Subject: 400 W servo motor with holding brake

We make servo drives and need our own AC servo motor to sell with them: 400 W, with a holding brake and an absolute encoder. It moves robot joints and vertical slides, so the load must stay up when the power fails. We expect to build 30,000 a year.

From our 200 V class drive it should give 1.3 N m continuously at 3000 rpm and 3.8 N m at peak, and reach 6000 rpm. It works in still air up to 40 °C, bolted to an aluminium plate, with the winding inside class B (130 °C). Rotor inertia should stay under 0.35 kg cm². The brake must hold 1.3 N m without current and release on 24 V ±10 %. Position: 17 bits a turn, with turns still counted when the mains is off. Our cable carries 5 V, a 3.6 V battery and one RS-485 pair.

It must fit existing machines: 60 mm square flange, four 4.5 mm holes on a 70 mm circle, pilot 50 h7 x 3, shaft 14 h6 x 30 with a 5 mm key and an M5 end thread. There is 155 mm behind the mounting face. All plugs (JN8 power, JN4 brake, JN6 encoder styles) sit on one side, within 50 mm of the axis with the cables off. Mass: 1.9 kg at most.

The shaft carries 245 N at the middle of its end and 98 N along it, for 20,000 hours at 3000 rpm. While couplings are fitted it sees 392 N and 196 N. With its cables plugged in, the motor must be IP67, except where the shaft comes out. Plugs get broken, so our service bench must be able to change any receptacle without soldering.

Works cost should stay below EUR 95. We press, machine, grind, mould, wind and assemble boards ourselves, and have steady suppliers for castings, forgings, profiles, sintered and rubber parts, coatings and catalogue items.

## Design

**Three machines behind a 60 mm square**

1. **Load cases.** 1.3 N m at 314 rad/s is 408 W. The bearings' middles lie 10.5 and 108 mm behind the mounting face, and the radial load acts 15 mm in front of it. So 245 N puts 245 × 123/97.5 = 309 N on the front bearing and 64 N on the rear one. While couplings are fitted, 392 N bends the shaft by 392 × 25.5 = 10 N m at the front bearing, which is 30 MPa in its 15 mm journal.

2. **Order along the shaft: motor, brake, encoder.** With the brake in front, the stator would sit about 31 mm further from the plate that cools it. Some 50 W of copper loss through 870 mm² of aluminium frame would then cost 50 × 0.031/(200 × 0.00087) = 9 K more. The winding has little margin to spare on a black plate, and none on a bright one.

3. **Case in four pieces.** A die-cast flange, an extruded frame, a die-cast brake housing and a moulded cover share one section behind the flange's ears, with corners relieved so that a key reaches the mounting screws. One deep casting would save a joint, but 1° of draft over 65 mm changes the radius by 1.1 mm, in a wall of about 3 mm. An extrusion needs no draft.

**Torque from a 54 mm stator**

4. **Twelve teeth, ten poles.** One coil on each tooth keeps the end turns short; a distributed winding would cross several teeth at both ends. The stack is 36 long with a 30.5 bore. The gap shear is 1.3/(2π × 0.015² × 0.036) = 26 kPa, and 75 kPa at peak.

5. **Twelve separate teeth.** Each is insulated and wound alone, then joined by tongue and groove. In a one-piece core a winding needle needs a lane of about 2 mm between coils, where 0.6 is enough here. That would take 0.7/cos 15° × 6.9 = 5.0 of each coil side's 18 mm². Single teeth also nest in narrow strip, which helps the cost.

6. **Winding.** Each coil has 120 turns of 0.355 wire and 2.1 ohms. A phase has two parallel branches of two coils, so 2.4 A gives 12 A/mm² and, hot, 3 × 2.4² × 2.1 × 1.39 = 50 W. Core and resin carry this heat to the frame.

7. **Shrink fit.** The stator is 0.09 larger than the frame's bore. At 115 °C, 0.09 − 54 × 11e-6 × 95 = 0.03 mm remains at nominal size; the tolerances of bore and stack must together stay below that.

**A light rotor at 6000 rpm**

8. **Surface magnets.** Ten N48SH arcs, 3.2 thick, sit on a steel core. At 6000 rpm each pulls outward with 0.0073 × 0.0131 × 628² = 38 N. A 0.2 glass band carries this at about 8 MPa and leaves a 0.35 running gap. Magnets give 0.127 kg cm², the shaft 0.084 and the core 0.044; the whole is about 0.31.

9. **Bearings.** A sealed 6202 in the flange is preloaded with 60 N by a wave washer. A sealed 6001 behind the brake locates the shaft. If the front one did, 80 K of warming would move the code disc by 113.5 × 11e-6 × 80 = 0.10 mm against its detector. The 6001 sees an equivalent 0.56 × 64 + 1.6 × 158 = 289 N, so (5100/289)³ million turns last about 30,000 h.

**Holding a load without current**

10. **Springs close it, current opens it.** A permanent-magnet brake is compact, but lets go only within a band of coil current, which suits a 24 V ±10 % supply badly. Six springs give 166 N. Two faces at a 16.5 mean radius hold 166 × 2 × 0.35 × 0.0165 = 1.9 N m; one face would hold 0.96 and fail.

11. **A cartridge.** Yoke, armature, disc and plate are closed by three screws and tested on the bench. Three ground spacers set a nominal gap of 0.15. The disc floats on a square hub, so the housing draws off without opening the brake.

**Seventeen bits behind a brake**

12. **Optical disc without its own bearings.** One count is 2π × 10.9/131,072 = 0.52 µm at the track. A magnetic scale would read beside the brake coil's field. An encoder with its own bearings and coupling is easier to fit, but the cost aim rules it out. Instead, the hub sits on a ground 1:10 taper, and the base is piloted in a bore turned with the bearing's seat. A magnet and battery-fed sensors count turns; a steel plate shields them.

**Sealed, yet plugged from outside**

13. **Receptacles.** The power and brake units plug through the case into sockets and are held by two screws each. The encoder's is bonded into the cover, and its seven leads end in a plug. Only two short leads run in the brake.

14. **Seals.** The 1 mm O-rings on both spigots and under the screwed receptacles lie in 0.8 of room, a 20 % squeeze. The cover has a 1.5 ring in a 1.15 groove. A 30 mm recess round the shaft takes an optional oil seal.

**Making 30,000 a year**

- Flange and housing: A380, die-cast with draft, then turned where bearings and spigots sit. The housing needs a slide for its receptacle pad.
- Frame: 6063 extrusion, bored in one clamping, drilled, anodised; bore, end faces and the earth screw's spot stay bare.
- Cover, insulators (PBT-GF30) and encoder base (PPS-GF40): injection-moulded; terminal pins are moulded in.
- Laminations: 0.35 electrical steel, one tooth a stroke, bonded by their varnish. Slot liners: die-cut polyester film.
- Shaft: C45, turned, keyways milled, seats and taper ground. Rotor core, balance rings, spacers and encoder hub: turned.
- Brake yoke and hub: sintered. Armature and brake plate: blanked, ground, phosphated. Shield plate: stamped. Friction disc: pressed phenolic lining, faced.
- Bought: bearings, magnets, code disc, lamp, receptacles, sockets, seals, screws.

**Assembly and service**

1. Wind the teeth, close the ring and solder the board on. Shrink the frame on and pot.
2. Fit the earth tag and power receptacle.
3. Press core and rings on the shaft, bond and band the magnets, balance; add brake hub and front bearing.
4. Test the brake cartridge. Put the rear bearing into the housing from the front, then screw the cartridge in ahead of it.
5. Insert the rotor, fit flange and housing, snap the circlip in.
6. Fit the encoder, align its board, plug the leads in, store the zero and close the cover.

For service, the power and brake receptacles come off from outside; the encoder's is changed with the cover.

**Check against the brief**

- 1.3 N m continuous, class B: missed on a bright plate, to be tested on a black one. The winding is estimated at 120 to 128 °C on a black plate. On a bright plate only about 1.2 N m is expected to stay within class B. Before release, stack, magnets and frame must therefore grow longer, and the turns be matched to them so that the voltage at 6000 rpm hardly rises. For this, 155 − 138.8 = 16 mm of length and 0.04 kg cm² of inertia are free; whether that inertia is enough must be tested on a bright plate. The model doesn't have this change yet: it still has the 36 mm stack, with the magnets, frame and turns that go with it. There is no winding sensor; the drive's thermal model must guard it.
- 3.8 N m peak: to be tested.
- 6000 rpm: to be tested. The winding alone makes 0.54/√3 × 628 = 196 V, so the drive must weaken the field.
- Inertia: met, 0.31 kg cm² against 0.35.
- Brake holding: met at the lining's least friction of 0.35, 1.9 N m against 1.3. Not shown if the lining glazes to a friction of 0.25: it then holds 1.37, a margin that springs 5 % weak would use up, so spring tolerance and glazed friction must be settled before release. The braked shaft still has about 0.8° of play each way, the price of a floating disc.
- Brake release at 21.6 V, hot: to be tested; 184 N of pull is estimated against 166 N of spring force, and the widest gap, 0.18, must be covered too.
- 17 bits and turn count: to be tested. This is resolution: 3 µm of eccentricity is already 57 arc seconds. The board may reach 97 °C, with parts rated for 105.
- Flange, pilot, holes, shaft, key and thread: met, 60 square, 50 h7 x 3, four of 4.5 on 70, 14 h6 x 30, 5 mm and M5.
- Length: met, 138.8 mm of 155 to the rear screw heads. Plugs: met, one side, 43.6 mm of 50 from the axis.
- Encoder cable: met, seven contacts for supply, battery, RS-485 pair and screen.
- Mass: met, 1.7 kg against 1.9.
- Running and fitting loads: met, about 30 MPa of bending in the shaft's journal, against a yield of about 300. Running reverses 19 MPa there; even tripled by notches, that is 57 against an endurance of about 250. The front bearing takes up to 495 N, against a static rating of about 3.7 kN, and the rear one 196 + 60 = 256 N along the shaft, against about 2.4 kN.
- 20,000 h: met by calculation, 30,000 h; grease life is to be tested.
- IP67: to be tested.
- Receptacles without soldering: met for brake and encoder, which unscrew or unplug; not yet shown for power. The power socket takes 0.5 mm of offset and the receptacle shifts by another 0.1, against an estimated worst case of 0.55, so each stack is gauged to length. That leaves only 0.05: the tolerances must be added up from real parts, and the socket given more float if they exceed 0.6.
- EUR 95: not costed; the parts list must be priced before release. The bearingless encoder, single-tooth laminations, castings, extrusion and plug-in receptacles serve it.
- 30,000 a year: to be tested on the line; the processes are chosen for that volume.

design.py (build123d, millimetres) builds the pieces and their assembly, and ends with product, the parts list, where each made piece names the folder of its shop programs. Its other words: bodies: what moves as one, the first standing still; joins: how the copies of a body hold; joints: a tree, each at 0 in the pose drawn; after: joints that move first; flexible: thin and springy; stops: copies that meet at the end of a range; springs: their two ends; cables: drawn only; order: each copy with the way it comes from, and how far; show: about six seconds of the product at work; stands: false if it is held, hung or bolted down; mounted: what a wall, door or bench holds; in_place: wound, tied or threaded where it sits; yearly: how many are made in a year; spec: the ratings, loads, sizes and flows of such a product; drives: what moves each axis; tools: tool points with their payload. Part 1 of 2:

FILE: design.py
"""400 W AC servo motor, 60 mm flange, with spring-applied brake and absolute encoder.

The pieces share the motor's own directions: Z runs rearward along the shaft, X toward the receptacles, Y up.
A size that ends in _AT is a depth behind the mounting face.
"""
import math

from build123d import *


# Body
SQUARE = 60
FRAME_AT, HOUSING_AT, COVER_AT, END_AT = 8, 73, 114.5, 135.5
BOLT_CIRCLE, BOLT_D = 70, 4.5
HOLLOW_R, LOBE_R = 5, 2.5  # each corner is relieved about its mounting hole
RELIEF = BOLT_CIRCLE / 2 * math.cos(math.radians(45)) - HOLLOW_R
SCREW_CIRCLE, TIE_ANGLE, COVER_ANGLE = 63, 32, 58  # the body screws stand like a pinwheel
LEAD_IN = 0.5
PITCH = {2: 0.4, 2.5: 0.45, 3: 0.5, 5: 0.8}
CLEAR = {2: 2.4, 2.5: 2.9, 3: 3.4}
DRILL_POINT = 140

# Front flange
FLANGE_T, FLANGE_R, FLANGE_DRAFT = 6.5, 5, 1.5
BOLT_SINK, BLEND_R = 5.1, 0.8  # the ears and the brake receptacle's pad are blended into the body
PILOT_D, PILOT_H = 50, 3  # IEC 60072 style spigot, h7
SEAL_SEAT_D, SEAL_SEAT_DEPTH, SEAL_SEAT_CHAMFER, SHAFT_HOLE = 30, 5, 0.8, 21  # takes the optional oil seal
POCKET_W, POCKET_DEPTH, POCKET_DRAFT = 6.2, 3.3, 3
SPIGOT_L, SPIGOT_PLAY, SPIGOT_WALL = 4, 0.03, 2.7
CORD, CORD_GROOVE_W, CORD_GROOVE_DEPTH = 1, 1.4, 0.8  # O-rings of 1 mm
FRONT_HUB_D, FRONT_HUB_END, FLANGE_WEB_AT, CORE_DRAFT = 41, 14.5, 4, 3

# Bearings: bore, outside, width, outside of the inner ring
FRONT_BEARING, REAR_BEARING = (15, 35, 11, 21.4), (12, 28, 8, 17.1)  # 6202 and 6001, each with two contact seals and C3 clearance
WAVE_AT, WAVE_OD, WAVE_ID, WAVE_T, WAVE_H = 3.3, 34.6, 29, 0.4, 1.7  # 60 N of preload
FRONT_BEARING_AT, REAR_BEARING_AT = WAVE_AT + WAVE_H, 104  # the rear one shuts the brake's dust out of the encoder
CLIP_AT, CLIP_T, CLIP_GROOVE_D, CLIP_GROOVE_W = REAR_BEARING_AT + REAR_BEARING[2], 1, 11.5, 1.1  # DIN 471 12 x 1

# Stator frame
FRAME_L = HOUSING_AT - FRAME_AT
TROUGH_DEPTH, TROUGH_FLOOR, TROUGH_W = 0.5, 22, 30
FRAME_BORE, STATOR_D, UNDERCUT_W, UNDERCUT_DEPTH = 53, 54, 1, 0.3
FRAME_THREAD, FRAME_DRILL = 10, 12

# Stator: twelve tooth stacks, each insulated and wound by itself before the ring is closed
TEETH, POLES = 12, 10
SHEET_T, VARNISH_T, SHEETS, STACK_AT = 0.35, 0.01, 100, 22
STACK_L = SHEETS * (SHEET_T + VARNISH_T)  # it places the power socket: each stack is gauged to it within half a sheet, whatever the count
STATOR_BORE, SHRINK_FIT = 30.5, 0.09  # the frame still grips at 115 C
TOOTH_W, TIP_BACK, SLOT_FLOOR, SLOT_MOUTH, SHEET_R = 4.4, 16.2, 23.7, 2.2, 0.3
JOINT_CIRCLE, JOINT_D = 51.5, 1  # tongue and groove between neighbours
PEG_R, PEG_HOLE, PEG_D, PEG_L = 24.8, 1.4, 1.3, 1.5
LINER_T, LINER_R, LINER_PLAY, FLAPS = 0.2, 0.4, 0.03, (3, 4.4)
CUFF = 2  # the liners overlap both end insulators by this much: the shortest way from wire to core
BED_T, BED_R = CUFF + 0.5, 0.9
CHEEK_T, CHEEK_W, CHEEK_H, CHEEK_DRAFT = 0.9, 7, 4.2, 0.5
BLOCK_R, BLOCK_W, REST_D, REST_H = 26.2, 10.4, 1.6, 5.7
COIL_FROM, COIL_TO, COIL_GAP, REAR_BUILD = 16.5, 23.4, 0.6, 2.7  # 120 turns of 0.355 wire in layers, 2.1 ohms
WIRE_D, WRAP_H = 0.39, 0.7
PIN_D, PIN_L, PIN_X, PIN_Y, PIN_FLOOR = 1, 6, 24.7, 3.4, 1.5
BOARD_T, RING_BOARD_D, RING_BOARD_BORE, RING_BOARD_HOLE = 1.2, 52.8, 31.6, 1.2
RING_BOARD_AT = STACK_AT + STACK_L + REST_H
POST_R, POST_ANGLES = 21, (-15, 0, 15)  # the power socket's legs U, V and W
POWER_SOCKET_FROM, POWER_SOCKET_TO, POWER_SOCKET_W, POWER_SOCKET_H = 16.2, 23.4, 14, 4.7
RESIN_AT, RESIN_BORE, RESIN_STEP_D, RESIN_STEP, RESIN_COVER = 15.2, 30.9, 37, 1.4, 1.2

# Brake housing: a cup whose rear wall carries bearing, brake and encoder
HOUSING_L, HOUSING_DRAFT = COVER_AT - HOUSING_AT, 0.6
HOUSING_TAPER = HOUSING_L * math.tan(math.radians(HOUSING_DRAFT))
PAD_FACE, PAD_R, PAD_DRAFT = 33.7, 2, 3
CHAMBER_D, WALL_T, REAR_HUB_D, REAR_SHOULDER_D, HOLLOW_D, RIB_W = 50, 3.5, 34, 24, 47.8, 6
COVER_CORD, FACE_GROOVE_ID, FACE_GROOVE_W, FACE_GROOVE_DEPTH = 1.5, 52, 2, 1.15
TIE_HOLE, COVER_THREAD_L, COVER_DRILL, LOBE_CORE_D, LOBE_CORE_L = 3.5, 9, 11, 3.9, 12
BASE_THREAD_L, BASE_DRILL = 7, 7.8

# Brake: a cartridge that is closed and tested on the bench. The spacers, less seat, armature and disc, leave a gap of 0.12 to 0.18.
# 166 N on two faces at a radius of 16.5 hold 1.9 N m with the lining's least friction of 0.35, and 1.37 N m if it glazes to 0.25.
BRAKE_D, BRAKE_CIRCLE, BRAKE_ANGLE = 49, 42, 45
NOSE_H, NOSE_BORE, NOSE_DEPTH, YOKE_GAP = 1.5, 23, 1, 0.3  # the yoke stands clear of the wall, so that its nose clamps the rear bearing
YOKE_END, YOKE_L, YOKE_BORE = REAR_BEARING_AT - NOSE_H, 19.5, 16.5
GROOVE_ID, GROOVE_OD, GROOVE_DEPTH, POTTING_T = 26, 35, 16, 0.3  # 1140 turns of 0.19 wire, 66 ohms: 0.36 A at 24 V
NOTCH_FROM, NOTCH_W, BRAKE_SOCKET_TO = 14.5, 7.5, 22.4  # the coil's socket lies in a notch of the yoke
DOWEL_D, DOWEL_L, DOWEL_OUT, DOWEL_FIT, DOWEL_HOLE, DOWEL_HOLE_L = 3, 8, 3, 0.02, 3.4, 3.5
SPRINGS, SPRING_D, SPRING_WIRE, SPRING_COILS, SPRING_FREE = 6, 4.5, 0.8, 10, 15.5  # 27.6 N each
SPRING_POCKET, SPRING_DEPTH, AIR_GAP = 4.8, 12, 0.15
PLATE_T, PLATE_BORE, NOTCH_R = 3, 28, 1.5
DISC_D, DISC_T, DISC_PLAY, LINING_ID, LINING_RISE = 36, 3.5, 0.15, 30, 0.3
SPACER_D, SPACER_BORE, SPACER_SEAT, SPACER_SUNK, SPACER_PLAY = 5, 3.1, 5.1, 2, 0.15  # with DISC_PLAY, 0.8 degrees each way
SPACER_L = SPACER_SUNK + AIR_GAP + PLATE_T + DISC_T
FLOOR_AT, POLE_AT = YOKE_END + YOKE_GAP, YOKE_END - YOKE_L
ARMATURE_AT = POLE_AT - AIR_GAP - PLATE_T
PLATE_AT = ARMATURE_AT - DISC_T - PLATE_T

# Shaft and rotor
SHAFT_D, SHAFT_OUT, SHAFT_CHAMFER = 14, 30, 0.8  # h6
KEY_W, KEY_L, KEYWAY_L, KEYWAY_FLOOR, KEY_ANGLE = 5, 22.5, 25, 4, 144  # DIN 6885 section 5 x 5
KEY_FIT = 0.03  # both keyways are P9
TIP_THREAD, TIP_THREAD_L, TIP_DRILL, TIP_SINK = 5, 10, 13, 6.4
JOURNAL_AT, COLLAR_D, CORE_SEAT_D, NECK_D, WAIST_D = 3, 21, 19, 18.5, 14.8
JOURNAL_FIT, PRESS_FIT, HUB_FIT = 0.01, 0.03, 0.025  # ground seats in reamed bores
CORE_D, CORE_L, MAGNET_T, MAGNET_ARC, BOND, BAND_T = 23, 38, 3.2, 35, 0.02, 0.2
CORE_AT = STACK_AT - round((CORE_L - STACK_L) / 2)
RING_D, RING_T = 28, 2  # balance rings
HUB_L, HUB_BORE, HUB_SQUARE, HUB_R = 10, 15, 20, 2.5
HUB_AT = ARMATURE_AT - LEAD_IN - HUB_L
HUB_KEY_W, HUB_KEY_L, HUB_KEY_AT, HUB_KEY_SUNK, HUB_KEY_RISE = 3, 8, HUB_AT + 1.5, 1.8, 1.4  # DIN 6885 A 3 x 3
TAPER_D, TAPER_AT, TAPER = 8, 115, 1 / 10  # the encoder hub sits without play on a ground taper, which is this thick at its mouth
TAIL_AT, TAIL_END, TAIL_THREAD_L, TAIL_DRILL, TAIL_SINK = 114.3, 123, 8.5, 10, 4

# Encoder: its base stands on the housing's turned rear face, piloted in the bore that is turned with the bearing's seat
SHIELD_D, SHIELD_T, SHIELD_BORE = 51.8, 1, REAR_SHOULDER_D + 0.4
FOOT_D, FOOT_H, FOOT_PLAY = 5.4, 1.2, 0.2  # three feet pass through the shield plate, which clocks them
BASE_AT, BASE_D, BASE_WALL, BASE_H, BASE_BORE = COVER_AT + FOOT_H, 34.8, 1.6, 11.5, 12.4
BASE_PILOT, BASE_PLAY, BASE_CIRCLE, BASE_ANGLE, BASE_POST_D, INNER_DRAFT = 2.8, 0.1, 39, 15, 5.8, 1
LAMP_D, LAMP_H, LAMP_LENS, LAMP_FLANGE_D, LAMP_FLANGE_T, LAMP_TAB = 4.7, 3.4, 1.2, 5.4, 0.4, 1  # JEDEC TO-46
LAMP_LEAD_D, LAMP_LEAD_PITCH, LAMP_LEAD_DROP, LAMP_LEAD_R, LAMP_LEAD_HOLE = 0.45, 2.54, 1.3, 14.6, 0.8
TRACK_R, LAMP_ANGLE, LAMP_POCKET, LAMP_SEAT, LAMP_BOSS_D, LAMP_BOSS_H = 10.9, 225, 5.6, 2.9, 8, 4.5
CODE_AT, CODE_D, CODE_BORE, CODE_T = 124, 26, 11.6, 1
SLEEVE_D, TABLE_D, TABLE_T, HEAD_BORE, HEAD_AT = CODE_BORE - 0.2, 15, 1.2, 6, 125.6  # the disc has 0.1 each way to be centred in
TURN_MAGNET_D, TURN_MAGNET_BORE, TURN_MAGNET_T = 12, 8, 3
ENCODER_BOARD_AT, ENCODER_BOARD_D, ENCODER_BOARD_BORE = BASE_AT + BASE_H, 47, 14
ENCODER_BOARD_HOLE = 2.6
SOCKET_X, SOCKET_Y, SOCKET_W, SOCKET_L, SOCKET_H, SOCKET_WAYS = -12.5, -1.5, 9, 4.2, 2.9, 7  # JST SH, 1 mm pitch
PLUG_W, PLUG_H, PLUG_IN, PLUG_OUT = 7.8, 1.9, 3, 2

# Encoder cover
COVER_L, COVER_FLANGE, COVER_DRAFT, COVER_R = END_AT - COVER_AT, 4.5, 0.5, 0.8
COVER_BORE, COVER_WALL = 52.2, 2.8
HEAD_POCKET_DEPTH = 4
LIGHTENING_D, LIGHTENING_R, LIGHTENING_ANGLE, SCREW_CORE_D = 2.6, 29.8, 24, 3.4
EAR_CLEAR, BARREL_D = 3.3, 57  # the corners are cut back behind the two short screws
BOSS_D, BOSS_H = 5, 1.2
VALLEY_Y, VALLEY_R = 22.6, 2.5
TOWER_FROM, TOWER_FACE, TOWER_W, TOWER_L, TOWER_LEAN = 25.3, 38.2, 21, 13.6, 0.3
TOWER_LIP_TO, TOWER_LIP_H, TOWER_R = 31.2, 0.8, 0.8
PLINTH_FACE, PLINTH_FROM, PLINTH_TO, PLINTH_AT = 32.8, -4.5, 12.5, 118.6  # the step under the tower
PLINTH_CORE, PLINTH_CORE_X, PLINTH_CORE_L = (4.6, 2.5), 29.3, 11  # cored from the rear
INSERT_Y, INSERT_Z, INSERT_D = 8.2, 4.3, 3
INSERT_L, INSERT_HOLE_L = 4, 7

# Receptacles: depth and height of the middle; sizes across (W), along the motor (L) and outward (H)
POWER_AT, POWER_Y, POWER_W, POWER_L, POWER_H = 63, 0, 27.5, 17, 5
POWER_SCREW, POWER_HOLE, POWER_EAR_R, POWER_EAR_Y = 11.5, 6, 6.5, 9.3
POWER_SHROUD, POWER_PITCH = (14.4, 7.2, 4.5), 2.8
BRAKE_AT, BRAKE_Y, BRAKE_W, BRAKE_L, BRAKE_H = 102.5, -6, 18.5, 16.5, 4.3
BRAKE_SCREW_Y, BRAKE_SCREW_Z, BRAKE_SEAT = 6.8, 6, 2
BRAKE_SHROUD, BRAKE_PITCH = (8, 7, 5.2), 2.8
SIGNAL_AT, SIGNAL_Y, SIGNAL_SHROUD, SIGNAL_PITCH = 128, 13.7, (10.2, 7.7, 5.4), 1.8
POWER_WINDOW, BRAKE_WINDOW, SIGNAL_WINDOW, SIGNAL_SUNK, SIGNAL_RIM = (10.5, 3.5), 9, (11.6, 8.2), 4, 0.5
SHROUD_WALL, POWER_SEAT, HEAD_ROOM, CONTACT_D, SIGNAL_PIN_D, CONTACT_TOP = 0.9, 3.3, 4.5, 1, 0.6, 8.8
SIGNAL_PIN_L, SIGNAL_PIN_TAIL, SIGNAL_COLLAR, POWER_SEAL = 10, 1.5, 1.2, (18.4, 14.4, 3.7)
# The power and brake receptacles plug into sockets inside, by a tongue that lies off their middle and so fits one way only
POWER_JOG, BRAKE_JOG = 4.4, YOKE_END - (YOKE_L - GROOVE_DEPTH) / 2 - BRAKE_AT
TONGUE_T, TONGUE_IN, TONGUE_PLAY, CONTACT_IN = 2.2, 3, 0.2, 6.2
POWER_PLAY = 1  # the power socket takes its tongue up to 0.5 off the middle, as stack, insulator and board vary
# The earth tag is screwed to the frame under the power receptacle; its spring sleeve stands in a hole and takes the earth contact
EARTH_SCREW, EARTH_SLEEVE, EARTH_ROOM_D, EARTH_ROOM_H = (-4.9, -2.8), (-5.6, 1.6), 6.4, 2.8
TAG_RING, TAG_HOLE, TAG_T, TAG_W, TAG_SLEEVE_D, TAG_SLEEVE_L, SLEEVE_HOLE = 5.5, 3.2, 0.5, 2.6, 1.8, 3, 2
LOCK_D, LOCK_T, LOCK_TEETH = 6, 0.4, 9  # DIN 6798 A M3
M2_THREAD_L, M2_DRILL = 3.6, 4.2

MOTOR = Plane(origin=(0, 0, SQUARE / 2), x_dir=(0, -1, 0), z_dir=(-1, 0, 0)).location
ON_FLOOR = (Align.CENTER, Align.CENTER, Align.MIN)
FLIP = Location((0, 0, 0), (180, 0, 0))


def tan(degrees):
    return math.tan(math.radians(degrees))


def polar(radius, degrees):
    return radius * math.cos(math.radians(degrees)), radius * math.sin(math.radians(degrees))


def circle_of(diameter, count, start):
    return [polar(diameter / 2, start + k * 360 / count) for k in range(count)]


def side(x, y, z):
    """A face on the receptacles' side: its X lies across the motor, its Y along it."""
    return Plane(origin=(x, y, z), x_dir=(0, 1, 0), z_dir=(1, 0, 0))


TIES = circle_of(SCREW_CIRCLE, 4, TIE_ANGLE)
COVER_SCREWS = circle_of(SCREW_CIRCLE, 4, COVER_ANGLE)
BRAKE_SCREWS = circle_of(BRAKE_CIRCLE, 3, BRAKE_ANGLE)
SPRING_PLACES = circle_of(BRAKE_CIRCLE, SPRINGS, BRAKE_ANGLE + 30)
DOWEL = polar(BRAKE_CIRCLE / 2, BRAKE_ANGLE + 60)
BASE_SCREWS = circle_of(BASE_CIRCLE, 3, BASE_ANGLE)
POWER_SCREWS = [(POWER_SCREW, 0), (-POWER_SCREW, 0)]
PAD_SCREWS = [(BRAKE_SCREW_Y, -BRAKE_SCREW_Z), (-BRAKE_SCREW_Y, BRAKE_SCREW_Z)]
INSERTS = [(a * INSERT_Y, b * INSERT_Z) for a in (1, -1) for b in (1, -1)]
EARTH_PIN, *POWER_PINS = [((k - 1.5) * POWER_PITCH, 0) for k in range(4)]  # earth, U, V, W
BRAKE_PINS = [((k - 0.5) * BRAKE_PITCH, 0) for k in range(2)]
SIGNAL_PINS = [((k - 3) * SIGNAL_PITCH / 2, (k % 2 - 0.5) * SIGNAL_PITCH) for k in range(SOCKET_WAYS)]
TOOTH_ANGLES = [k * 360 / TEETH for k in range(TEETH)]
HALF_SLOT = 180 / TEETH


# ---- Sketches and cutters that several pieces share


def half_section(points):
    """The section of a round piece, from (radius, z) corners."""
    with BuildSketch(Plane.XZ) as section:
        with BuildLine():
            Polyline(*points, close=True)
        make_face()
    return section.sketch


def drafted(outline, height, angle, plane=Plane.XY):
    """Prisms that rise from the plane and narrow by that draft; a negative one widens them."""
    prisms = []
    for face in outline.faces():
        with BuildPart() as prism:
            extrude(plane * face, amount=height, dir=plane.z_dir)
            draft([f for f in prism.faces() if abs(f.normal_at().dot(plane.z_dir)) < 0.5], plane, angle)
        prisms += prism.solids()
    return Part(prisms)


def body_section(less=0):
    """The square with relieved corners, smaller by less on every face."""
    half, wall = SQUARE / 2 - less, RELIEF - less
    with BuildSketch() as section:
        Rectangle(2 * half, 2 * wall)
        Rectangle(2 * wall, 2 * half)
        fillet([v for v in section.vertices() if max(abs(v.X), abs(v.Y)) < wall + 1], HOLLOW_R + less)
        fillet([v for v in section.vertices() if max(abs(v.X), abs(v.Y)) > half - 0.01], LOBE_R - less)
    return section.sketch


def head_pockets(more=0):
    """Four pockets round the body screws, each open to its side of the square."""
    x, y = TIES[0]
    with BuildSketch() as pockets:
        with PolarLocations(0, 4):
            with Locations((x + POCKET_W / 2, y)):
                SlotCenterToCenter(POCKET_W, POCKET_W + 2 * more)
    return pockets.sketch


def tapped(d, thread, drilled, sink=0):
    """A blind tapped hole that goes down from the origin."""
    core = (d - PITCH[d]) / 2
    mouth = [(sink / 2, 0), (d / 2, (d - sink) / 2)] if sink else [(d / 2, 0)]
    with BuildPart() as hole:
        revolve(half_section([(0, 0), *mouth, (d / 2, -thread), (core, -thread), (core, -drilled), (0, -drilled - core / tan(DRILL_POINT / 2))]), Axis.Z)
    return hole.part


def spigot(bore, root, way):
    """Corners of a spigot with its O-ring groove, from its root to its end."""
    r, floor, land = (bore - SPIGOT_PLAY) / 2, bore / 2 - CORD_GROOVE_DEPTH, (SPIGOT_L - CORD_GROOVE_W) / 2
    steps = [(r, 0), (r, land), (floor, land), (floor, SPIGOT_L - land), (r, SPIGOT_L - land), (r, SPIGOT_L - LEAD_IN), (r - LEAD_IN, SPIGOT_L)]
    return [(radius, root + way * z) for radius, z in steps]


def sleeve_section(outside, bore, length, edge):
    """A ring with all four edges broken."""
    a, b = bore / 2, outside / 2
    return half_section([(a + edge, 0), (b - edge, 0), (b, edge), (b, length - edge), (b - edge, length), (a + edge, length), (a, length - edge), (a, edge)])


def bent_wire(d, *corners):
    """A round wire that starts along Z."""
    with BuildPart() as wire:
        with BuildLine():
            FilletPolyline(*corners, radius=max(0.7 * d, 0.5))
        with BuildSketch(Plane(corners[0])):
            Circle(d / 2)
        sweep()
    return wire.part


# ---- Housings


def ear_blends():
    """The round between the back of each ear and the neck."""
    with BuildPart() as blends:
        with BuildSketch(Plane.XY.offset(FLANGE_T)):
            Rectangle(2 * SQUARE, 2 * SQUARE)
        extrude(amount=-1)
        with BuildSketch(Plane.XY.offset(FLANGE_T)):
            add(body_section())
        extrude(amount=1)
        fillet([e for e in blends.edges().filter_by_position(Axis.Z, FLANGE_T, FLANGE_T) if e.center().length < SQUARE], BLEND_R)
        with BuildSketch(Plane.XY.offset(FLANGE_T)):
            with PolarLocations(0, 4):
                with Locations((SQUARE / 2 - 0.3, SQUARE / 2 - 0.3)):
                    Rectangle(SQUARE / 4, SQUARE / 4, align=Align.MAX)
        extrude(amount=1, mode=Mode.INTERSECT)
    return blends.part


def flange_plate(stock=0):
    """The flange's square with its neck and screw pockets, with that much stock on both faces."""
    with BuildPart() as plate:
        with BuildSketch(Plane.XY.offset(FLANGE_T)):
            RectangleRounded(SQUARE, SQUARE, FLANGE_R)
        extrude(amount=FLANGE_T + stock, dir=(0, 0, -1), taper=FLANGE_DRAFT)
        with BuildSketch(Plane.XY.offset(FLANGE_T)):
            add(body_section())
        extrude(amount=FRAME_AT - FLANGE_T + stock)
        add(ear_blends())
        add(drafted(head_pockets(POCKET_DEPTH * tan(POCKET_DRAFT)), POCKET_DEPTH + 1, POCKET_DRAFT, Plane.XY.offset(-1)), mode=Mode.SUBTRACT)
    return plate.part


def flange_hollow(top):
    """The cored ring between bearing hub and spigot."""
    hub, rim, slope = FRONT_HUB_D / 2, FRAME_BORE / 2 - SPIGOT_WALL, tan(CORE_DRAFT)
    inner = lambda z: (hub + (FRONT_HUB_END - z) * slope, z)
    outer = lambda z: (rim - (FRAME_AT + SPIGOT_L - z) * slope, z)
    with BuildPart() as hollow:
        revolve(half_section([inner(FLANGE_WEB_AT), outer(FLANGE_WEB_AT), outer(top), inner(top)]), Axis.Z)
        fillet(hollow.edges().group_by(Axis.Z)[0], 1)
    return hollow.part


def make_front_flange():
    seal, seat, pilot, rim = SEAL_SEAT_D / 2, FRONT_BEARING[1] / 2, PILOT_D / 2, FRAME_BORE / 2 - SPIGOT_WALL - 1
    floor, hole = SEAL_SEAT_DEPTH - PILOT_H, SHAFT_HOLE / 2
    with BuildPart() as flange:
        add(flange_plate())
        revolve(half_section([(0, -PILOT_H), (pilot - 0.3, -PILOT_H), (pilot, 0.3 - PILOT_H), (pilot, FRAME_AT), *spigot(FRAME_BORE, FRAME_AT, 1),
                              (rim, FRAME_AT + SPIGOT_L), (rim, FRONT_HUB_END), (0, FRONT_HUB_END)]), Axis.Z)
        add(flange_hollow(FRONT_HUB_END + 1), mode=Mode.SUBTRACT)
        revolve(half_section([(0, -PILOT_H), (seal + SEAL_SEAT_CHAMFER, -PILOT_H), (seal, SEAL_SEAT_CHAMFER - PILOT_H), (seal, floor), (hole, floor), (hole, WAVE_AT),
                              (seat, WAVE_AT), (seat, FRONT_HUB_END - LEAD_IN), (seat + LEAD_IN, FRONT_HUB_END), (0, FRONT_HUB_END)]), Axis.Z, mode=Mode.SUBTRACT)
        with PolarLocations(BOLT_CIRCLE / 2, 4, 45):
            Hole(BOLT_D / 2)
            Cone(BOLT_SINK / 2, 0, BOLT_SINK / 2, align=ON_FLOOR, mode=Mode.SUBTRACT)
        with Locations(*TIES):
            Hole(CLEAR[3] / 2)
    return flange.part


def frame_section():
    top, floor = SQUARE / 2, SQUARE / 2 - TROUGH_DEPTH
    with BuildSketch() as section:
        add(body_section())
        with PolarLocations(0, 2):
            Polygon((-TROUGH_W / 2, top), (-TROUGH_FLOOR / 2, floor), (TROUGH_FLOOR / 2, floor), (TROUGH_W / 2, top), align=None, mode=Mode.SUBTRACT)
    return section.sketch


def make_stator_frame():
    front, seat, shoulder = FRAME_BORE / 2, STATOR_D / 2, STACK_AT - FRAME_AT
    with BuildPart() as frame:
        extrude(frame_section(), amount=FRAME_L)
        revolve(half_section([(0, 0), (front + LEAD_IN, 0), (front, 2 * LEAD_IN), (front, shoulder), (seat + UNDERCUT_DEPTH, shoulder),
                              (seat + UNDERCUT_DEPTH, shoulder + UNDERCUT_W), (seat, shoulder + UNDERCUT_W), (seat, FRAME_L - 2 * LEAD_IN), (seat + LEAD_IN, FRAME_L), (0, FRAME_L)]), Axis.Z, mode=Mode.SUBTRACT)
        with Locations(*[Location((x, y, z), (turn, 0, 0)) for x, y in TIES for z, turn in ((0, 180), (FRAME_L, 0))]):
            add(tapped(3, FRAME_THREAD, FRAME_DRILL), mode=Mode.SUBTRACT)
        seat_face = side(SQUARE / 2, POWER_Y, POWER_AT - FRAME_AT)
        with BuildSketch(seat_face):
            with Locations((POWER_PINS[1][0], POWER_JOG)):
                SlotOverall(*POWER_WINDOW)
        extrude(amount=-SQUARE / 8, mode=Mode.SUBTRACT)
        with Locations(seat_face):
            with Locations(EARTH_SCREW):
                Hole(3 / 2, SQUARE / 8)
            with Locations(EARTH_SLEEVE):
                Hole(SLEEVE_HOLE / 2, SQUARE / 8)
            with Locations(*POWER_SCREWS):
                add(tapped(2, M2_THREAD_L, M2_DRILL), mode=Mode.SUBTRACT)
    return frame.part


def housing_outside(front=0, stock=0):
    """The drafted body with the brake receptacle's pad, with stock on its front face, and on its rear face and pad."""
    root = SQUARE / 2 - 2
    grow = 2 * (PAD_FACE - root) * tan(PAD_DRAFT)
    with BuildPart() as body:
        add(drafted(body_section(), front + HOUSING_L + stock, HOUSING_DRAFT, Plane.XY.offset(-front)))
        with BuildSketch(side(root, BRAKE_Y, BRAKE_AT - HOUSING_AT)):
            RectangleRounded(BRAKE_W + grow, BRAKE_L + grow, PAD_R + grow / 2)
        extrude(amount=PAD_FACE + stock - root, taper=PAD_DRAFT)
        flank = body.faces().filter_by(lambda face: face.normal_at().X > 0.99).sort_by(SortBy.AREA)[-1]
        fillet(flank.inner_wires()[0].edges(), BLEND_R)
    return body.part


def housing_hollow():
    """The cored pockets round the bearing hub, between the ribs that take screws and dowel; and the dowel's hole."""
    floor, end, slope = FLOOR_AT - HOUSING_AT, HOUSING_L - WALL_T, tan(CORE_DRAFT)
    inner = lambda z: (REAR_HUB_D / 2 + (z - floor) * slope, z)
    outer = lambda z: (HOLLOW_D / 2 - (z - floor) * slope / 2, z)
    with BuildPart() as hollow:
        revolve(half_section([inner(floor - 1), outer(floor - 1), outer(end), inner(end)]), Axis.Z)
        fillet(hollow.edges().group_by(Axis.Z)[-1], 1)
        for x, y in (*BRAKE_SCREWS, *BASE_SCREWS, DOWEL):
            with BuildSketch() as rib:
                with Locations(Location((0, 0), math.degrees(math.atan2(y, x)))):
                    with Locations(((REAR_HUB_D + HOLLOW_D) / 4, 0)):
                        Rectangle(1.5 * RIB_W, RIB_W)
            add(drafted(rib.sketch, end - floor + 2, -CORE_DRAFT, Plane.XY.offset(floor - 1)), mode=Mode.SUBTRACT)
        with Locations((*DOWEL, floor - 1)):
            Cone(DOWEL_HOLE / 2 + slope, DOWEL_HOLE / 2 - DOWEL_HOLE_L * slope, DOWEL_HOLE_L + 1, align=ON_FLOOR)
    return hollow.part


def lobe_cores(places, mouth, z):
    """Tapered pins of the die that keep the lobes thin."""
    with BuildPart() as pins:
        with Locations(*[(x, y, z) for x, y in places]):
            Cone(mouth / 2, mouth / 2 - LOBE_CORE_L * tan(2), LOBE_CORE_L, align=ON_FLOOR)
    return pins.part


def make_brake_housing():
    seat, shoulder, chamber = REAR_BEARING[1] / 2, REAR_SHOULDER_D / 2, CHAMBER_D / 2
    floor, bearing = FLOOR_AT - HOUSING_AT, CLIP_AT - HOUSING_AT
    with BuildPart() as housing:
        add(housing_outside())
        revolve(half_section([(0, 0), *spigot(STATOR_D, 0, -1), (0, -SPIGOT_L)]), Axis.Z)
        revolve(half_section([(0, -SPIGOT_L), (chamber + 0.3, -SPIGOT_L), (chamber, 0.3 - SPIGOT_L), (chamber, floor), (seat + 0.3, floor), (seat, floor + 0.3), (seat, bearing),
                              (shoulder, bearing), (shoulder, HOUSING_L), (0, HOUSING_L)]), Axis.Z, mode=Mode.SUBTRACT)
        add(housing_hollow(), mode=Mode.SUBTRACT)
        with BuildSketch(Plane.XY.offset(HOUSING_L)):
            Circle(FACE_GROOVE_ID / 2 + FACE_GROOVE_W)
            Circle(FACE_GROOVE_ID / 2, mode=Mode.SUBTRACT)
        extrude(amount=-FACE_GROOVE_DEPTH, mode=Mode.SUBTRACT)
        add(lobe_cores(COVER_SCREWS, LOBE_CORE_D, -1), mode=Mode.SUBTRACT)
        with Locations(*TIES):
            Hole(TIE_HOLE / 2)
        with Locations(*BRAKE_SCREWS):
            Hole(CLEAR[3] / 2)
        with Locations(*[(x, y, HOUSING_L) for x, y in BASE_SCREWS]):
            add(tapped(2, BASE_THREAD_L, BASE_DRILL), mode=Mode.SUBTRACT)
        with Locations(*[(x, y, HOUSING_L) for x, y in COVER_SCREWS]):
            add(tapped(2.5, COVER_THREAD_L, COVER_DRILL), mode=Mode.SUBTRACT)
        with Locations(side(PAD_FACE, BRAKE_Y, BRAKE_AT - HOUSING_AT)):
            Hole(BRAKE_WINDOW / 2, PAD_FACE - BRAKE_SOCKET_TO)
            with Locations(*PAD_SCREWS):
                add(tapped(2, M2_THREAD_L, M2_DRILL), mode=Mode.SUBTRACT)
    return housing.part


def cover_room():
    with BuildPart() as room:
        with BuildSketch():
            Circle(COVER_BORE / 2)
        extrude(amount=COVER_L - COVER_WALL, taper=INNER_DRAFT)
        fillet(room.edges().group_by(Axis.Z)[-1], COVER_WALL / 2)
    return room.part


def cover_pockets():
    """Room for the tie screws' heads, the cored lobes behind them, and the holes of the cover's own screws."""
    with BuildPart() as pockets:
        extrude(head_pockets(), amount=HEAD_POCKET_DEPTH, dir=(0, 0, 1), taper=1)
        for k, tie in enumerate(TIES):  # the first stops short of the receptacle's window
            with BuildSketch():
                SlotArc(Edge.make_line(tie, polar(LIGHTENING_R, LIGHTENING_ANGLE + 90 * k)), LIGHTENING_D)
            extrude(amount=COVER_L - COVER_WALL if k else SIGNAL_AT - COVER_AT - SIGNAL_WINDOW[1] / 2 - 1.5, taper=INNER_DRAFT)
        with BuildSketch():
            with PolarLocations(LIGHTENING_R, 2, 90 - LIGHTENING_ANGLE):
                Circle(LIGHTENING_D / 2)
        extrude(amount=COVER_L - COVER_WALL, taper=INNER_DRAFT)
        with Locations(*COVER_SCREWS):
            Cone(SCREW_CORE_D / 2, CLEAR[2.5] / 2, COVER_L + BOSS_H, align=ON_FLOOR)
    return pockets.part


def cover_window():
    """The receptacle's seat and the holes of its four inserts."""
    with BuildPart() as window:
        with BuildSketch(side(TOWER_FACE, SIGNAL_Y, SIGNAL_AT - COVER_AT)):
            RectangleRounded(*SIGNAL_WINDOW, 2)
        extrude(amount=TOWER_FACE - SIGNAL_Y, dir=(-1, 0, 0), taper=COVER_DRAFT)
        with Locations(side(TOWER_FACE - INSERT_HOLE_L, SIGNAL_Y, SIGNAL_AT - COVER_AT)):
            with Locations(*INSERTS):
                Cylinder(INSERT_D / 2, INSERT_HOLE_L, align=ON_FLOOR)
    return window.part


def plinth_core():
    with BuildPart() as core:
        with BuildSketch(Plane.XY.offset(COVER_L)):
            with Locations((PLINTH_CORE_X, PLINTH_FROM + 2 + PLINTH_CORE[0] / 2)):
                SlotOverall(*PLINTH_CORE, rotation=90)
        extrude(amount=PLINTH_CORE_L, dir=(0, 0, -1), taper=INNER_DRAFT)
    return core.part


def cover_tower():
    """The block that carries the encoder's receptacle; its two sloping front edges are rounded."""
    front, rear = SIGNAL_AT - COVER_AT - TOWER_L / 2, SIGNAL_AT - COVER_AT + TOWER_L / 2
    root = SQUARE / 2 - HOUSING_TAPER + 0.5
    with BuildPart() as tower:
        with BuildSketch(Plane.XZ.offset(-SIGNAL_Y)):
            Polygon((TOWER_FROM, COVER_FLANGE), (root, COVER_FLANGE), (TOWER_FACE, front), (TOWER_FACE, rear), (TOWER_LIP_TO, rear + 0.1),
                    (TOWER_LIP_TO - 0.1, COVER_L + TOWER_LIP_H), (TOWER_FROM + TOWER_LEAN, COVER_L + TOWER_LIP_H), align=None)
        extrude(amount=TOWER_W, both=True)
        with BuildSketch(side(TOWER_FROM, SIGNAL_Y, COVER_L / 2)):
            Rectangle(TOWER_W + 2 * (TOWER_FACE - TOWER_FROM) * tan(COVER_DRAFT), 2 * COVER_L)
        extrude(amount=TOWER_FACE - TOWER_FROM, taper=COVER_DRAFT, mode=Mode.INTERSECT)
        fillet([e for e in tower.edges() if e.center().Z < front - 0.1 and abs((e % 0).X) > 0.9], TOWER_R)
    return tower.part


def cover_outside():
    wall, half = RELIEF - HOUSING_TAPER, SQUARE / 2 - HOUSING_TAPER
    ear_y = COVER_SCREWS[3][1]
    with BuildPart() as cover:
        add(drafted(body_section(HOUSING_TAPER), COVER_L, COVER_DRAFT))
        fillet(cover.edges().group_by(Axis.Z)[-1], COVER_R)
        with BuildSketch(Plane.XY.offset(COVER_FLANGE)) as ears:
            with PolarLocations(0, 2):
                with Locations((wall - 0.1, ear_y + EAR_CLEAR)):
                    Rectangle(SQUARE, SQUARE, align=(Align.MIN, Align.MAX))
            Circle(BARREL_D / 2, mode=Mode.SUBTRACT)
            fillet([v for v in ears.vertices() if abs(v.X) < half], 1.5)
        extrude(amount=COVER_L - COVER_FLANGE, taper=-COVER_DRAFT, mode=Mode.SUBTRACT)
        with BuildSketch(Plane.XY.offset(COVER_FLANGE)) as valley:
            Polygon((wall - 2, wall - 2), (TOWER_FROM + 2, wall - 2), (TOWER_FROM + 2, VALLEY_Y), (wall - 0.3, VALLEY_Y), (wall - 0.3, VALLEY_Y + 3), (wall - 2, VALLEY_Y + 3), align=None)
            fillet(valley.vertices().sort_by_distance((wall, VALLEY_Y))[0], VALLEY_R)
        extrude(amount=COVER_L - COVER_FLANGE, taper=COVER_DRAFT)
        add(cover_tower())
        with BuildSketch(side(half - 1, (PLINTH_FROM + PLINTH_TO) / 2, PLINTH_AT - COVER_AT)):
            RectangleRounded(PLINTH_TO - PLINTH_FROM, COVER_L - COVER_R - 0.2 - PLINTH_AT + COVER_AT, TOWER_R, align=(Align.CENTER, Align.MIN))
        extrude(amount=PLINTH_FACE - half + 1, taper=INNER_DRAFT)
        with BuildSketch(Plane.XY.offset(COVER_L - COVER_R)):
            with Locations(*COVER_SCREWS[::2], *TIES[1::2]):
                Circle(BOSS_D / 2 - 0.15)
        extrude(amount=COVER_R + BOSS_H, taper=3)
    return cover.part


def make_encoder_cover():
    with BuildPart() as cover:
        add(cover_outside())
        add([cover_room(), cover_pockets(), cover_window(), plinth_core()], mode=Mode.SUBTRACT)
    return cover.part


# ---- Stator


def beside_slot(x, gap):
    """The point at x that stays that far from the middle of the slot; the tooth lies on X."""
    return x, x * tan(HALF_SLOT) - gap / math.cos(math.radians(HALF_SLOT))


def lamination_face():
    """One tooth with its share of the yoke: a tongue on one side, and a groove on the other."""
    outside = (STATOR_D + SHRINK_FIT) / 2
    half = [beside_slot(STATOR_BORE / 2 - 1, SLOT_MOUTH / 2), beside_slot(TIP_BACK, SLOT_MOUTH / 2), (TIP_BACK, TOOTH_W / 2), (SLOT_FLOOR, TOOTH_W / 2),
            beside_slot(SLOT_FLOOR, 0), beside_slot(outside + 1, 0)]
    with BuildSketch() as sheet:
        Polygon(*[(x, -y) for x, y in half], *half[::-1], align=None)
        Circle(outside, mode=Mode.INTERSECT)
        Circle(STATOR_BORE / 2, mode=Mode.SUBTRACT)
        fillet([v for v in sheet.vertices() if abs(v.Y) < TOOTH_W], SHEET_R)
        with Locations(polar(JOINT_CIRCLE / 2, HALF_SLOT)):
            Circle(JOINT_D / 2)
        with Locations(polar(JOINT_CIRCLE / 2, -HALF_SLOT)):
            Circle(JOINT_D / 2, mode=Mode.SUBTRACT)
        with Locations((PEG_R, 0)):
            Circle(PEG_HOLE / 2, mode=Mode.SUBTRACT)
    return sheet.sketch


def make_lamination():
    with BuildPart() as sheet:
        extrude(lamination_face(), amount=SHEET_T)
    return sheet.part


def liner_path(inset=0):
    """The liner's corners, that far inside its outer face: over the back of the tip, the tooth's flank and the yoke, with a flap at each end that is folded over the coil."""
    near, far, flank, along = TIP_BACK + inset, SLOT_FLOOR - inset, TOOTH_W / 2 + inset, Vector(polar(1, HALF_SLOT))
    tip, yoke = (Vector(beside_slot(x, LINER_PLAY + inset)) for x in (near, far))
    short, long = FLAPS[0] - inset / tan(45 + HALF_SLOT / 2), FLAPS[1] - inset / tan(45 - HALF_SLOT / 2)
    return [tip + along * short, tip, Vector(near, flank), Vector(far, flank), yoke, yoke - along * long]


def make_slot_liner():
    with BuildPart() as liner:
        with BuildSketch(Plane.XY.offset(-CUFF)):
            with BuildLine():
                outer, inner = FilletPolyline(*liner_path(), radius=LINER_R), FilletPolyline(*liner_path(LINER_T), radius=LINER_R - LINER_T)
                for end in (0, 1):
                    Line(outer @ end, inner @ end)
            make_face()
        extrude(amount=STACK_L + 2 * CUFF)
    return liner.part


def make_front_insulator():
    """Its bed, cheek and block are flush with tooth, tip and yoke, so that the liners' cuffs lie on them."""
    with BuildPart() as insulator:
        with BuildSketch(Plane.YZ.offset(TIP_BACK - CHEEK_T / 2)) as bed:
            Rectangle(TOOTH_W, BED_T, align=(Align.CENTER, Align.MIN))
            fillet(bed.vertices().group_by(Axis.Y)[-1], BED_R)
        extrude(amount=SLOT_FLOOR - TIP_BACK + CHEEK_T)
        with BuildSketch(mode=Mode.PRIVATE) as walls:
            Circle(BLOCK_R)
            with Locations((SLOT_FLOOR, 0)):
                Rectangle(BLOCK_R, BLOCK_W, align=(Align.MIN, Align.CENTER), mode=Mode.INTERSECT)
            with Locations((TIP_BACK - CHEEK_T / 2, 0)):
                Rectangle(CHEEK_T, CHEEK_W)
        add(drafted(walls.sketch, CHEEK_H, CHEEK_DRAFT))
        with Locations((PEG_R, 0, -PEG_L)):
            Cylinder(PEG_D / 2, PEG_L, align=ON_FLOOR)
    return insulator.part


def make_rear_insulator():
    """Moulded round two terminal pins, with a post that the stator board rests on."""
    with BuildPart() as insulator:
        add(make_front_insulator())
        with Locations((PIN_X, 0, CHEEK_H)):
            Cylinder(REST_D / 2, REST_H - CHEEK_H, align=ON_FLOOR)
        with Locations((PIN_X, PIN_Y, PIN_FLOOR), (PIN_X, -PIN_Y, PIN_FLOOR)):
            add(make_terminal_pin(), mode=Mode.SUBTRACT)
    return insulator.part


def make_coil():
    """Wound round one tooth; the layers cross at the rear, where both ends are wrapped on the insulator's pins."""
    width, length, corner = TOOTH_W + 2 * LINER_T, STACK_L + 2 * BED_T, BED_T - CUFF
    with BuildPart() as coil:
        for x in (COIL_FROM, COIL_TO):
            build = beside_slot(x, COIL_GAP / 2)[1] - width / 2
            with BuildSketch(Plane.YZ.offset(x)):
                with Locations((0, -BED_T - build)):
                    RectangleRounded(width + 2 * build, build + length + REAR_BUILD, corner + build, align=(Align.CENTER, Align.MIN))
        loft(ruled=True)
        with BuildSketch(Plane.YZ.offset(COIL_FROM)):
            with Locations((0, STACK_L / 2)):
                RectangleRounded(width, length, corner)
        extrude(amount=COIL_TO - COIL_FROM, mode=Mode.SUBTRACT)
        with BuildSketch(Plane.XY.offset(STACK_L + CHEEK_H)):
            with Locations((PIN_X, PIN_Y), (PIN_X, -PIN_Y)):
                Circle(PIN_D / 2 + WIRE_D)
                Rectangle(PIN_X - COIL_TO + WIRE_D, WIRE_D, align=(Align.MAX, Align.CENTER))
                Circle(PIN_D / 2, mode=Mode.SUBTRACT)
        extrude(amount=WRAP_H)
    return coil.part


def make_terminal_pin():
    with BuildPart() as pin:
        Cylinder(PIN_D / 2, PIN_L, align=ON_FLOOR)
        chamfer(pin.edges().filter_by(GeomType.CIRCLE), 0.15)
    return pin.part


COIL_PINS = [tuple(Vector(PIN_X, way * PIN_Y).rotate(Axis.Z, a))[:2] for a in TOOTH_ANGLES for way in (-1, 1)]
POSTS = [polar(POST_R, a) for a in POST_ANGLES]
TOOTH_FRONTS = [Location((0, 0, 0), a) * FLIP for a in TOOTH_ANGLES]
TOOTH_REARS = [Location((0, 0, STACK_L), a) for a in TOOTH_ANGLES]
TOOTH_SIDES = [Location((0, 0, 0), a) * flank for a in TOOTH_ANGLES for flank in (Location(), Location((0, 0, STACK_L)) * FLIP)]


def make_stator_board():
    with BuildPart() as board:
        with BuildSketch():
            Circle(RING_BOARD_D / 2)
            Circle(RING_BOARD_BORE / 2, mode=Mode.SUBTRACT)
            with Locations(*COIL_PINS, *POSTS):
                Circle(RING_BOARD_HOLE / 2, mode=Mode.SUBTRACT)
        extrude(amount=BOARD_T)
    return board.part


def make_stator_potting():
    """Resin round both end windings, in the slots' mouths and over the board: only the power socket stands out of it, with a lane to its mouth."""
    front, bore, board = RESIN_AT - STACK_AT, RESIN_BORE / 2, RING_BOARD_AT - STACK_AT
    rear = board + BOARD_T + RESIN_COVER
    with BuildPart() as resin:
        revolve(half_section([(bore, front + RESIN_STEP), (RESIN_STEP_D / 2, front + RESIN_STEP), (RESIN_STEP_D / 2, front), (FRAME_BORE / 2, front), (FRAME_BORE / 2, 0), (bore, 0)]), Axis.Z)
        revolve(half_section([(bore, STACK_L), (STATOR_D / 2, STACK_L), (STATOR_D / 2, rear), (bore, rear)]), Axis.Z)
        with BuildSketch(Plane.XY.offset(board)):
            Circle(RING_BOARD_D / 2)
            Circle(RING_BOARD_BORE / 2, mode=Mode.SUBTRACT)
        extrude(amount=BOARD_T, mode=Mode.SUBTRACT)
        with Locations((POWER_SOCKET_FROM, POWER_Y, board + BOARD_T)):
            Box(POWER_SOCKET_TO - POWER_SOCKET_FROM, POWER_SOCKET_W, POWER_SOCKET_H, align=(Align.MIN, Align.CENTER, Align.MIN), mode=Mode.SUBTRACT)
        with Locations(side(SQUARE / 2, POWER_Y, POWER_AT - STACK_AT)):
            add(tongue(POWER_PINS, POWER_PITCH, POWER_JOG, POWER_MOUTH, POWER_PLAY), mode=Mode.SUBTRACT)
        with BuildSketch():
            with PolarLocations(bore, TEETH, HALF_SLOT):
                Rectangle(COIL_FROM - bore, SLOT_MOUTH, align=(Align.MIN, Align.CENTER))
        extrude(amount=STACK_L)
        with Locations(*TOOTH_SIDES):
            add(make_slot_liner(), mode=Mode.SUBTRACT)
        with Locations(*TOOTH_FRONTS):
            add(make_front_insulator(), mode=Mode.SUBTRACT)
        with Locations(*TOOTH_REARS):
            add(make_rear_insulator(), mode=Mode.SUBTRACT)
        with PolarLocations(0, TEETH):
            add(make_coil(), mode=Mode.SUBTRACT)
        with Locations(*[(x, y, STACK_L + PIN_FLOOR) for x, y in COIL_PINS]):
            Cylinder(PIN_D / 2, PIN_L, align=ON_FLOOR, mode=Mode.SUBTRACT)
    return resin.part


# ---- Rotor


def taper_radius(depth):
    return (TAPER_D - TAPER * (depth - TAPER_AT)) / 2


COLLAR_AT, NECK_AT, WAIST_AT = FRONT_BEARING_AT + FRONT_BEARING[2], CORE_AT + CORE_L + RING_T + 2 * LEAD_IN, HUB_AT + HUB_L + 2 * LEAD_IN
# The shaft's steps from the tip rearward: diameter, from, to. The last is the taper.
SHAFT_STEPS = [
    (SHAFT_D, -SHAFT_OUT, JOURNAL_AT),
    (FRONT_BEARING[0] + JOURNAL_FIT, JOURNAL_AT, COLLAR_AT),
    (COLLAR_D, COLLAR_AT, CORE_AT - RING_T),
    (CORE_SEAT_D + PRESS_FIT, CORE_AT - RING_T, NECK_AT),
    (NECK_D, NECK_AT, HUB_AT),
    (HUB_BORE + HUB_FIT, HUB_AT, WAIST_AT),
    (WAIST_D, WAIST_AT, REAR_BEARING_AT),
    (REAR_BEARING[0] + JOURNAL_FIT, REAR_BEARING_AT, TAIL_AT),
    (2 * taper_radius(TAIL_AT), TAIL_AT, TAIL_END),
]


def shaft_outline(stock=0, ground=()):
    """(radius, z) corners from tip to tail, with stock on the ground steps. A small step is one lead-in cone; a large one is a shoulder with a chamfer."""
    radii = [step[0] / 2 + stock * (step in ground) for step in SHAFT_STEPS]
    tip, tail = radii[0], radii[-1] - taper_radius(TAIL_AT) + taper_radius(TAIL_END - 0.3)
    corners = [(tip - SHAFT_CHAMFER, -SHAFT_OUT), (tip, SHAFT_CHAMFER - SHAFT_OUT)]
    for k, ((before, _, z), (after, _, _)) in enumerate(zip(SHAFT_STEPS, SHAFT_STEPS[1:])):
        way, (low, high) = (1 if after > before else -1), sorted(radii[k:k + 2])
        step = [(low, z), (high, z + way * 2 * LEAD_IN)] if abs(after - before) < 2.5 * LEAD_IN else [(low, z), (high - 0.2, z), (high, z + way * 0.2)]
        corners += step[::way]
    return corners + [(tail, TAIL_END - 0.3), (tail - 0.3, TAIL_END)]

def make_shaft():
    with BuildPart() as shaft:
        revolve(half_section([(0, -SHAFT_OUT), *shaft_outline(), (0, TAIL_END)]), Axis.Z)
        revolve(half_section([(CLIP_GROOVE_D / 2, CLIP_AT), (NECK_D / 2, CLIP_AT), (NECK_D / 2, CLIP_AT + CLIP_GROOVE_W), (CLIP_GROOVE_D / 2, CLIP_AT + CLIP_GROOVE_W)]), Axis.Z, mode=Mode.SUBTRACT)
        with BuildSketch(side(KEYWAY_FLOOR, 0, -SHAFT_OUT)):
            SlotOverall(2 * KEYWAY_L, KEY_W - KEY_FIT, rotation=90)
        extrude(amount=KEY_W, mode=Mode.SUBTRACT)
        with BuildSketch(side(HUB_BORE / 2 - HUB_KEY_SUNK, 0, HUB_KEY_AT + HUB_KEY_L / 2)):
            SlotOverall(HUB_KEY_L, HUB_KEY_W - KEY_FIT, rotation=90)
        extrude(amount=HUB_KEY_W, mode=Mode.SUBTRACT)
        with Locations(Location((0, 0, -SHAFT_OUT), (180, 0, 0))):
            add(tapped(TIP_THREAD, TIP_THREAD_L, TIP_DRILL, TIP_SINK), mode=Mode.SUBTRACT)
        with Locations((0, 0, TAIL_END)):
            add(tapped(3, TAIL_THREAD_L, TAIL_DRILL, TAIL_SINK), mode=Mode.SUBTRACT)
    return shaft.part


def make_output_key():
    with BuildPart() as key:
        with BuildSketch():
            SlotOverall(2 * KEY_L, KEY_W, rotation=90)
            Rectangle(KEY_W, KEY_L, align=(Align.CENTER, Align.MIN), mode=Mode.INTERSECT)
        extrude(amount=KEY_W)
        chamfer(key.edges().group_by(Axis.Z)[0] + key.edges().group_by(Axis.Z)[-1], 0.3)
    return key.part


def make_hub_key():
    with BuildPart() as key:
        with BuildSketch():
            SlotOverall(HUB_KEY_L, HUB_KEY_W, rotation=90)
        extrude(amount=HUB_KEY_W)
        chamfer(key.edges().group_by(Axis.Z)[0] + key.edges().group_by(Axis.Z)[-1], 0.2)
    return key.part


def make_rotor_core():
    with BuildPart() as core:
        revolve(sleeve_section(CORE_D, CORE_SEAT_D, CORE_L, LEAD_IN), Axis.Z)
    return core.part


def make_balance_ring():
    with BuildPart() as ring:
        revolve(sleeve_section(RING_D, CORE_SEAT_D, RING_T, 0.3), Axis.Z)
    return ring.part


def make_magnet():
    inner, outer = CORE_D / 2 + BOND, CORE_D / 2 + MAGNET_T
    with BuildPart() as magnet:
        revolve(half_section([(inner, 0), (outer, 0), (outer, CORE_L), (inner, CORE_L)]), Axis.Z, MAGNET_ARC)
    return magnet.part


def make_magnet_banding():
    with BuildPart() as band:
        with BuildSketch():
            Circle(CORE_D / 2 + MAGNET_T + BAND_T)
            Circle(CORE_D / 2 + MAGNET_T, mode=Mode.SUBTRACT)
        extrude(amount=CORE_L)
    return band.part


# ---- Brake


def yoke_notch():
    with BuildSketch() as notch:
        with Locations((NOTCH_FROM, BRAKE_Y)):
            RectangleRounded(BRAKE_D / 2, NOTCH_W, LEAD_IN, align=(Align.MIN, Align.CENTER))
    return notch.sketch


def make_brake_yoke():
    """Its pole face lies at z = 0. Three tapped holes take the cartridge's screws from the front and the housing's from the rear."""
    bore, recess, nose, rim, end = YOKE_BORE / 2, NOSE_BORE / 2, (REAR_BEARING[1] - SPIGOT_PLAY) / 2, BRAKE_D / 2, YOKE_L + NOSE_H
    with BuildPart() as yoke:
        revolve(half_section([(bore, 0), (rim, 0), (rim, YOKE_L - LEAD_IN), (rim - LEAD_IN, YOKE_L), (nose, YOKE_L), (nose, end - 0.3), (nose - 0.3, end),
                              (recess, end), (recess, end - NOSE_DEPTH), (bore, end - NOSE_DEPTH)]), Axis.Z)
        with BuildSketch():
            Circle(GROOVE_OD / 2)
            Circle(GROOVE_ID / 2, mode=Mode.SUBTRACT)
        extrude(amount=GROOVE_DEPTH, mode=Mode.SUBTRACT)
        extrude(yoke_notch(), amount=YOKE_L, mode=Mode.SUBTRACT)
        with Locations(*SPRING_PLACES):
            Hole(SPRING_POCKET / 2, SPRING_DEPTH)
        with Locations(*BRAKE_SCREWS):
            Hole(SPACER_SEAT / 2, SPACER_SUNK)
            Hole(3 / 2)
        with Locations(DOWEL):
            Hole((DOWEL_D - DOWEL_FIT) / 2)
    return yoke.part


def coil_section(inset):
    a, b = GROOVE_ID / 2 + inset, GROOVE_OD / 2 - inset
    return half_section([(a, POTTING_T + inset), (b, POTTING_T + inset), (b, GROOVE_DEPTH - inset), (a, GROOVE_DEPTH - inset)])


def make_brake_coil():
    with BuildPart() as coil:
        revolve(coil_section(POTTING_T), Axis.Z)
    return coil.part


def make_brake_potting():
    with BuildPart() as resin:
        revolve(coil_section(0), Axis.Z)
        revolve(coil_section(POTTING_T), Axis.Z, mode=Mode.SUBTRACT)
        extrude(yoke_notch(), amount=GROOVE_DEPTH / 2, mode=Mode.SUBTRACT)
    return resin.part


def make_brake_spring():
    with BuildPart() as spring:
        with BuildSketch():
            Circle(SPRING_D / 2)
            Circle(SPRING_D / 2 - SPRING_WIRE, mode=Mode.SUBTRACT)
        extrude(amount=SPRING_DEPTH + AIR_GAP)
    return spring.part


def armature_face():
    """Three notches ride on the spacers."""
    notch = SPACER_D + SPACER_PLAY
    with BuildSketch() as face:
        Circle(BRAKE_D / 2)
        with PolarLocations(BRAKE_CIRCLE / 2 + notch / 2, 3, BRAKE_ANGLE):
            SlotCenterToCenter(notch, notch, mode=Mode.SUBTRACT)
        fillet([v for v in face.vertices() if abs(math.hypot(v.X, v.Y) - BRAKE_D / 2) < 0.01 and abs(v.Y) > 0.01], NOTCH_R)
        Circle(YOKE_BORE / 2, mode=Mode.SUBTRACT)
    return face.sketch


def make_armature():
    with BuildPart() as armature:
        extrude(armature_face(), amount=PLATE_T)
    return armature.part


def disc_moulding(stock=0):
    """A raised ring on each side rubs; it is moulded with that much stock."""
    ring, rim, web = LINING_ID / 2, DISC_D / 2, DISC_T - LINING_RISE
    with BuildPart() as disc:
        revolve(half_section([(0, LINING_RISE), (ring - LINING_RISE, LINING_RISE), (ring + stock, -stock), (rim - 0.1, -stock), (rim, DISC_T / 2), (rim - 0.1, DISC_T + stock),
                              (ring + stock, DISC_T + stock), (ring - LINING_RISE, web), (0, web)]), Axis.Z)
        with BuildSketch():
            RectangleRounded(HUB_SQUARE + DISC_PLAY, HUB_SQUARE + DISC_PLAY, HUB_R, rotation=45)
        extrude(amount=DISC_T, mode=Mode.SUBTRACT)
    return disc.part


def make_friction_disc():
    return disc_moulding()


def hub_compact(stock=0, sizing=0):
    """Square, with a keyway under one corner; each end has a lead-in that stops short of the edge."""
    square = RectangleRounded(HUB_SQUARE - 0.4, HUB_SQUARE - 0.4, HUB_R - 0.2, rotation=45, mode=Mode.PRIVATE)
    bore, edge = (HUB_BORE - sizing) / 2, 0.3
    with BuildPart() as hub:
        with BuildSketch(Plane.XY.offset(edge)):
            RectangleRounded(HUB_SQUARE, HUB_SQUARE, HUB_R, rotation=45)
        extrude(amount=HUB_L - 2 * edge)
        add(drafted(square, edge + stock, 45, Plane.XY.offset(HUB_L - edge)))
        add(drafted(square, edge + stock, 45, Plane((0, 0, edge), x_dir=(1, 0, 0), z_dir=(0, 0, -1))))
        mouth = HUB_BORE / 2 + 0.1
        revolve(half_section([(0, -stock), (mouth + edge + stock, -stock), (mouth, edge), (bore, edge), (bore, HUB_L + stock), (0, HUB_L + stock)]), Axis.Z, mode=Mode.SUBTRACT)
        Box(HUB_BORE / 2 + HUB_KEY_RISE, HUB_KEY_W, 3 * HUB_L, align=(Align.MIN, Align.CENTER, Align.CENTER), mode=Mode.SUBTRACT)
    return hub.part


def make_brake_hub():
    return hub_compact()


def make_brake_plate():
    with BuildPart() as plate:
        with BuildSketch():
            Circle(BRAKE_D / 2)
            Circle(PLATE_BORE / 2, mode=Mode.SUBTRACT)
        extrude(amount=PLATE_T)
        with Locations(*BRAKE_SCREWS):
            Hole(CLEAR[3] / 2)
    return plate.part


def make_spacer():
    with BuildPart() as spacer:
        revolve(half_section([(SPACER_BORE / 2, 0), (SPACER_D / 2, 0), (SPACER_D / 2, SPACER_L - 0.3), (SPACER_D / 2 - 0.3, SPACER_L), (SPACER_BORE / 2, SPACER_L)]), Axis.Z)
    return spacer.part


# ---- Encoder


def make_shield_plate():
    with BuildPart() as plate:
        with BuildSketch():
            Circle(SHIELD_D / 2)
            Circle(SHIELD_BORE / 2, mode=Mode.SUBTRACT)
        extrude(amount=SHIELD_T)
        with Locations(*BRAKE_SCREWS):
            Hole(CLEAR[3] / 2)
        with Locations(*BASE_SCREWS):
            Hole((FOOT_D + FOOT_PLAY) / 2)
    return plate.part
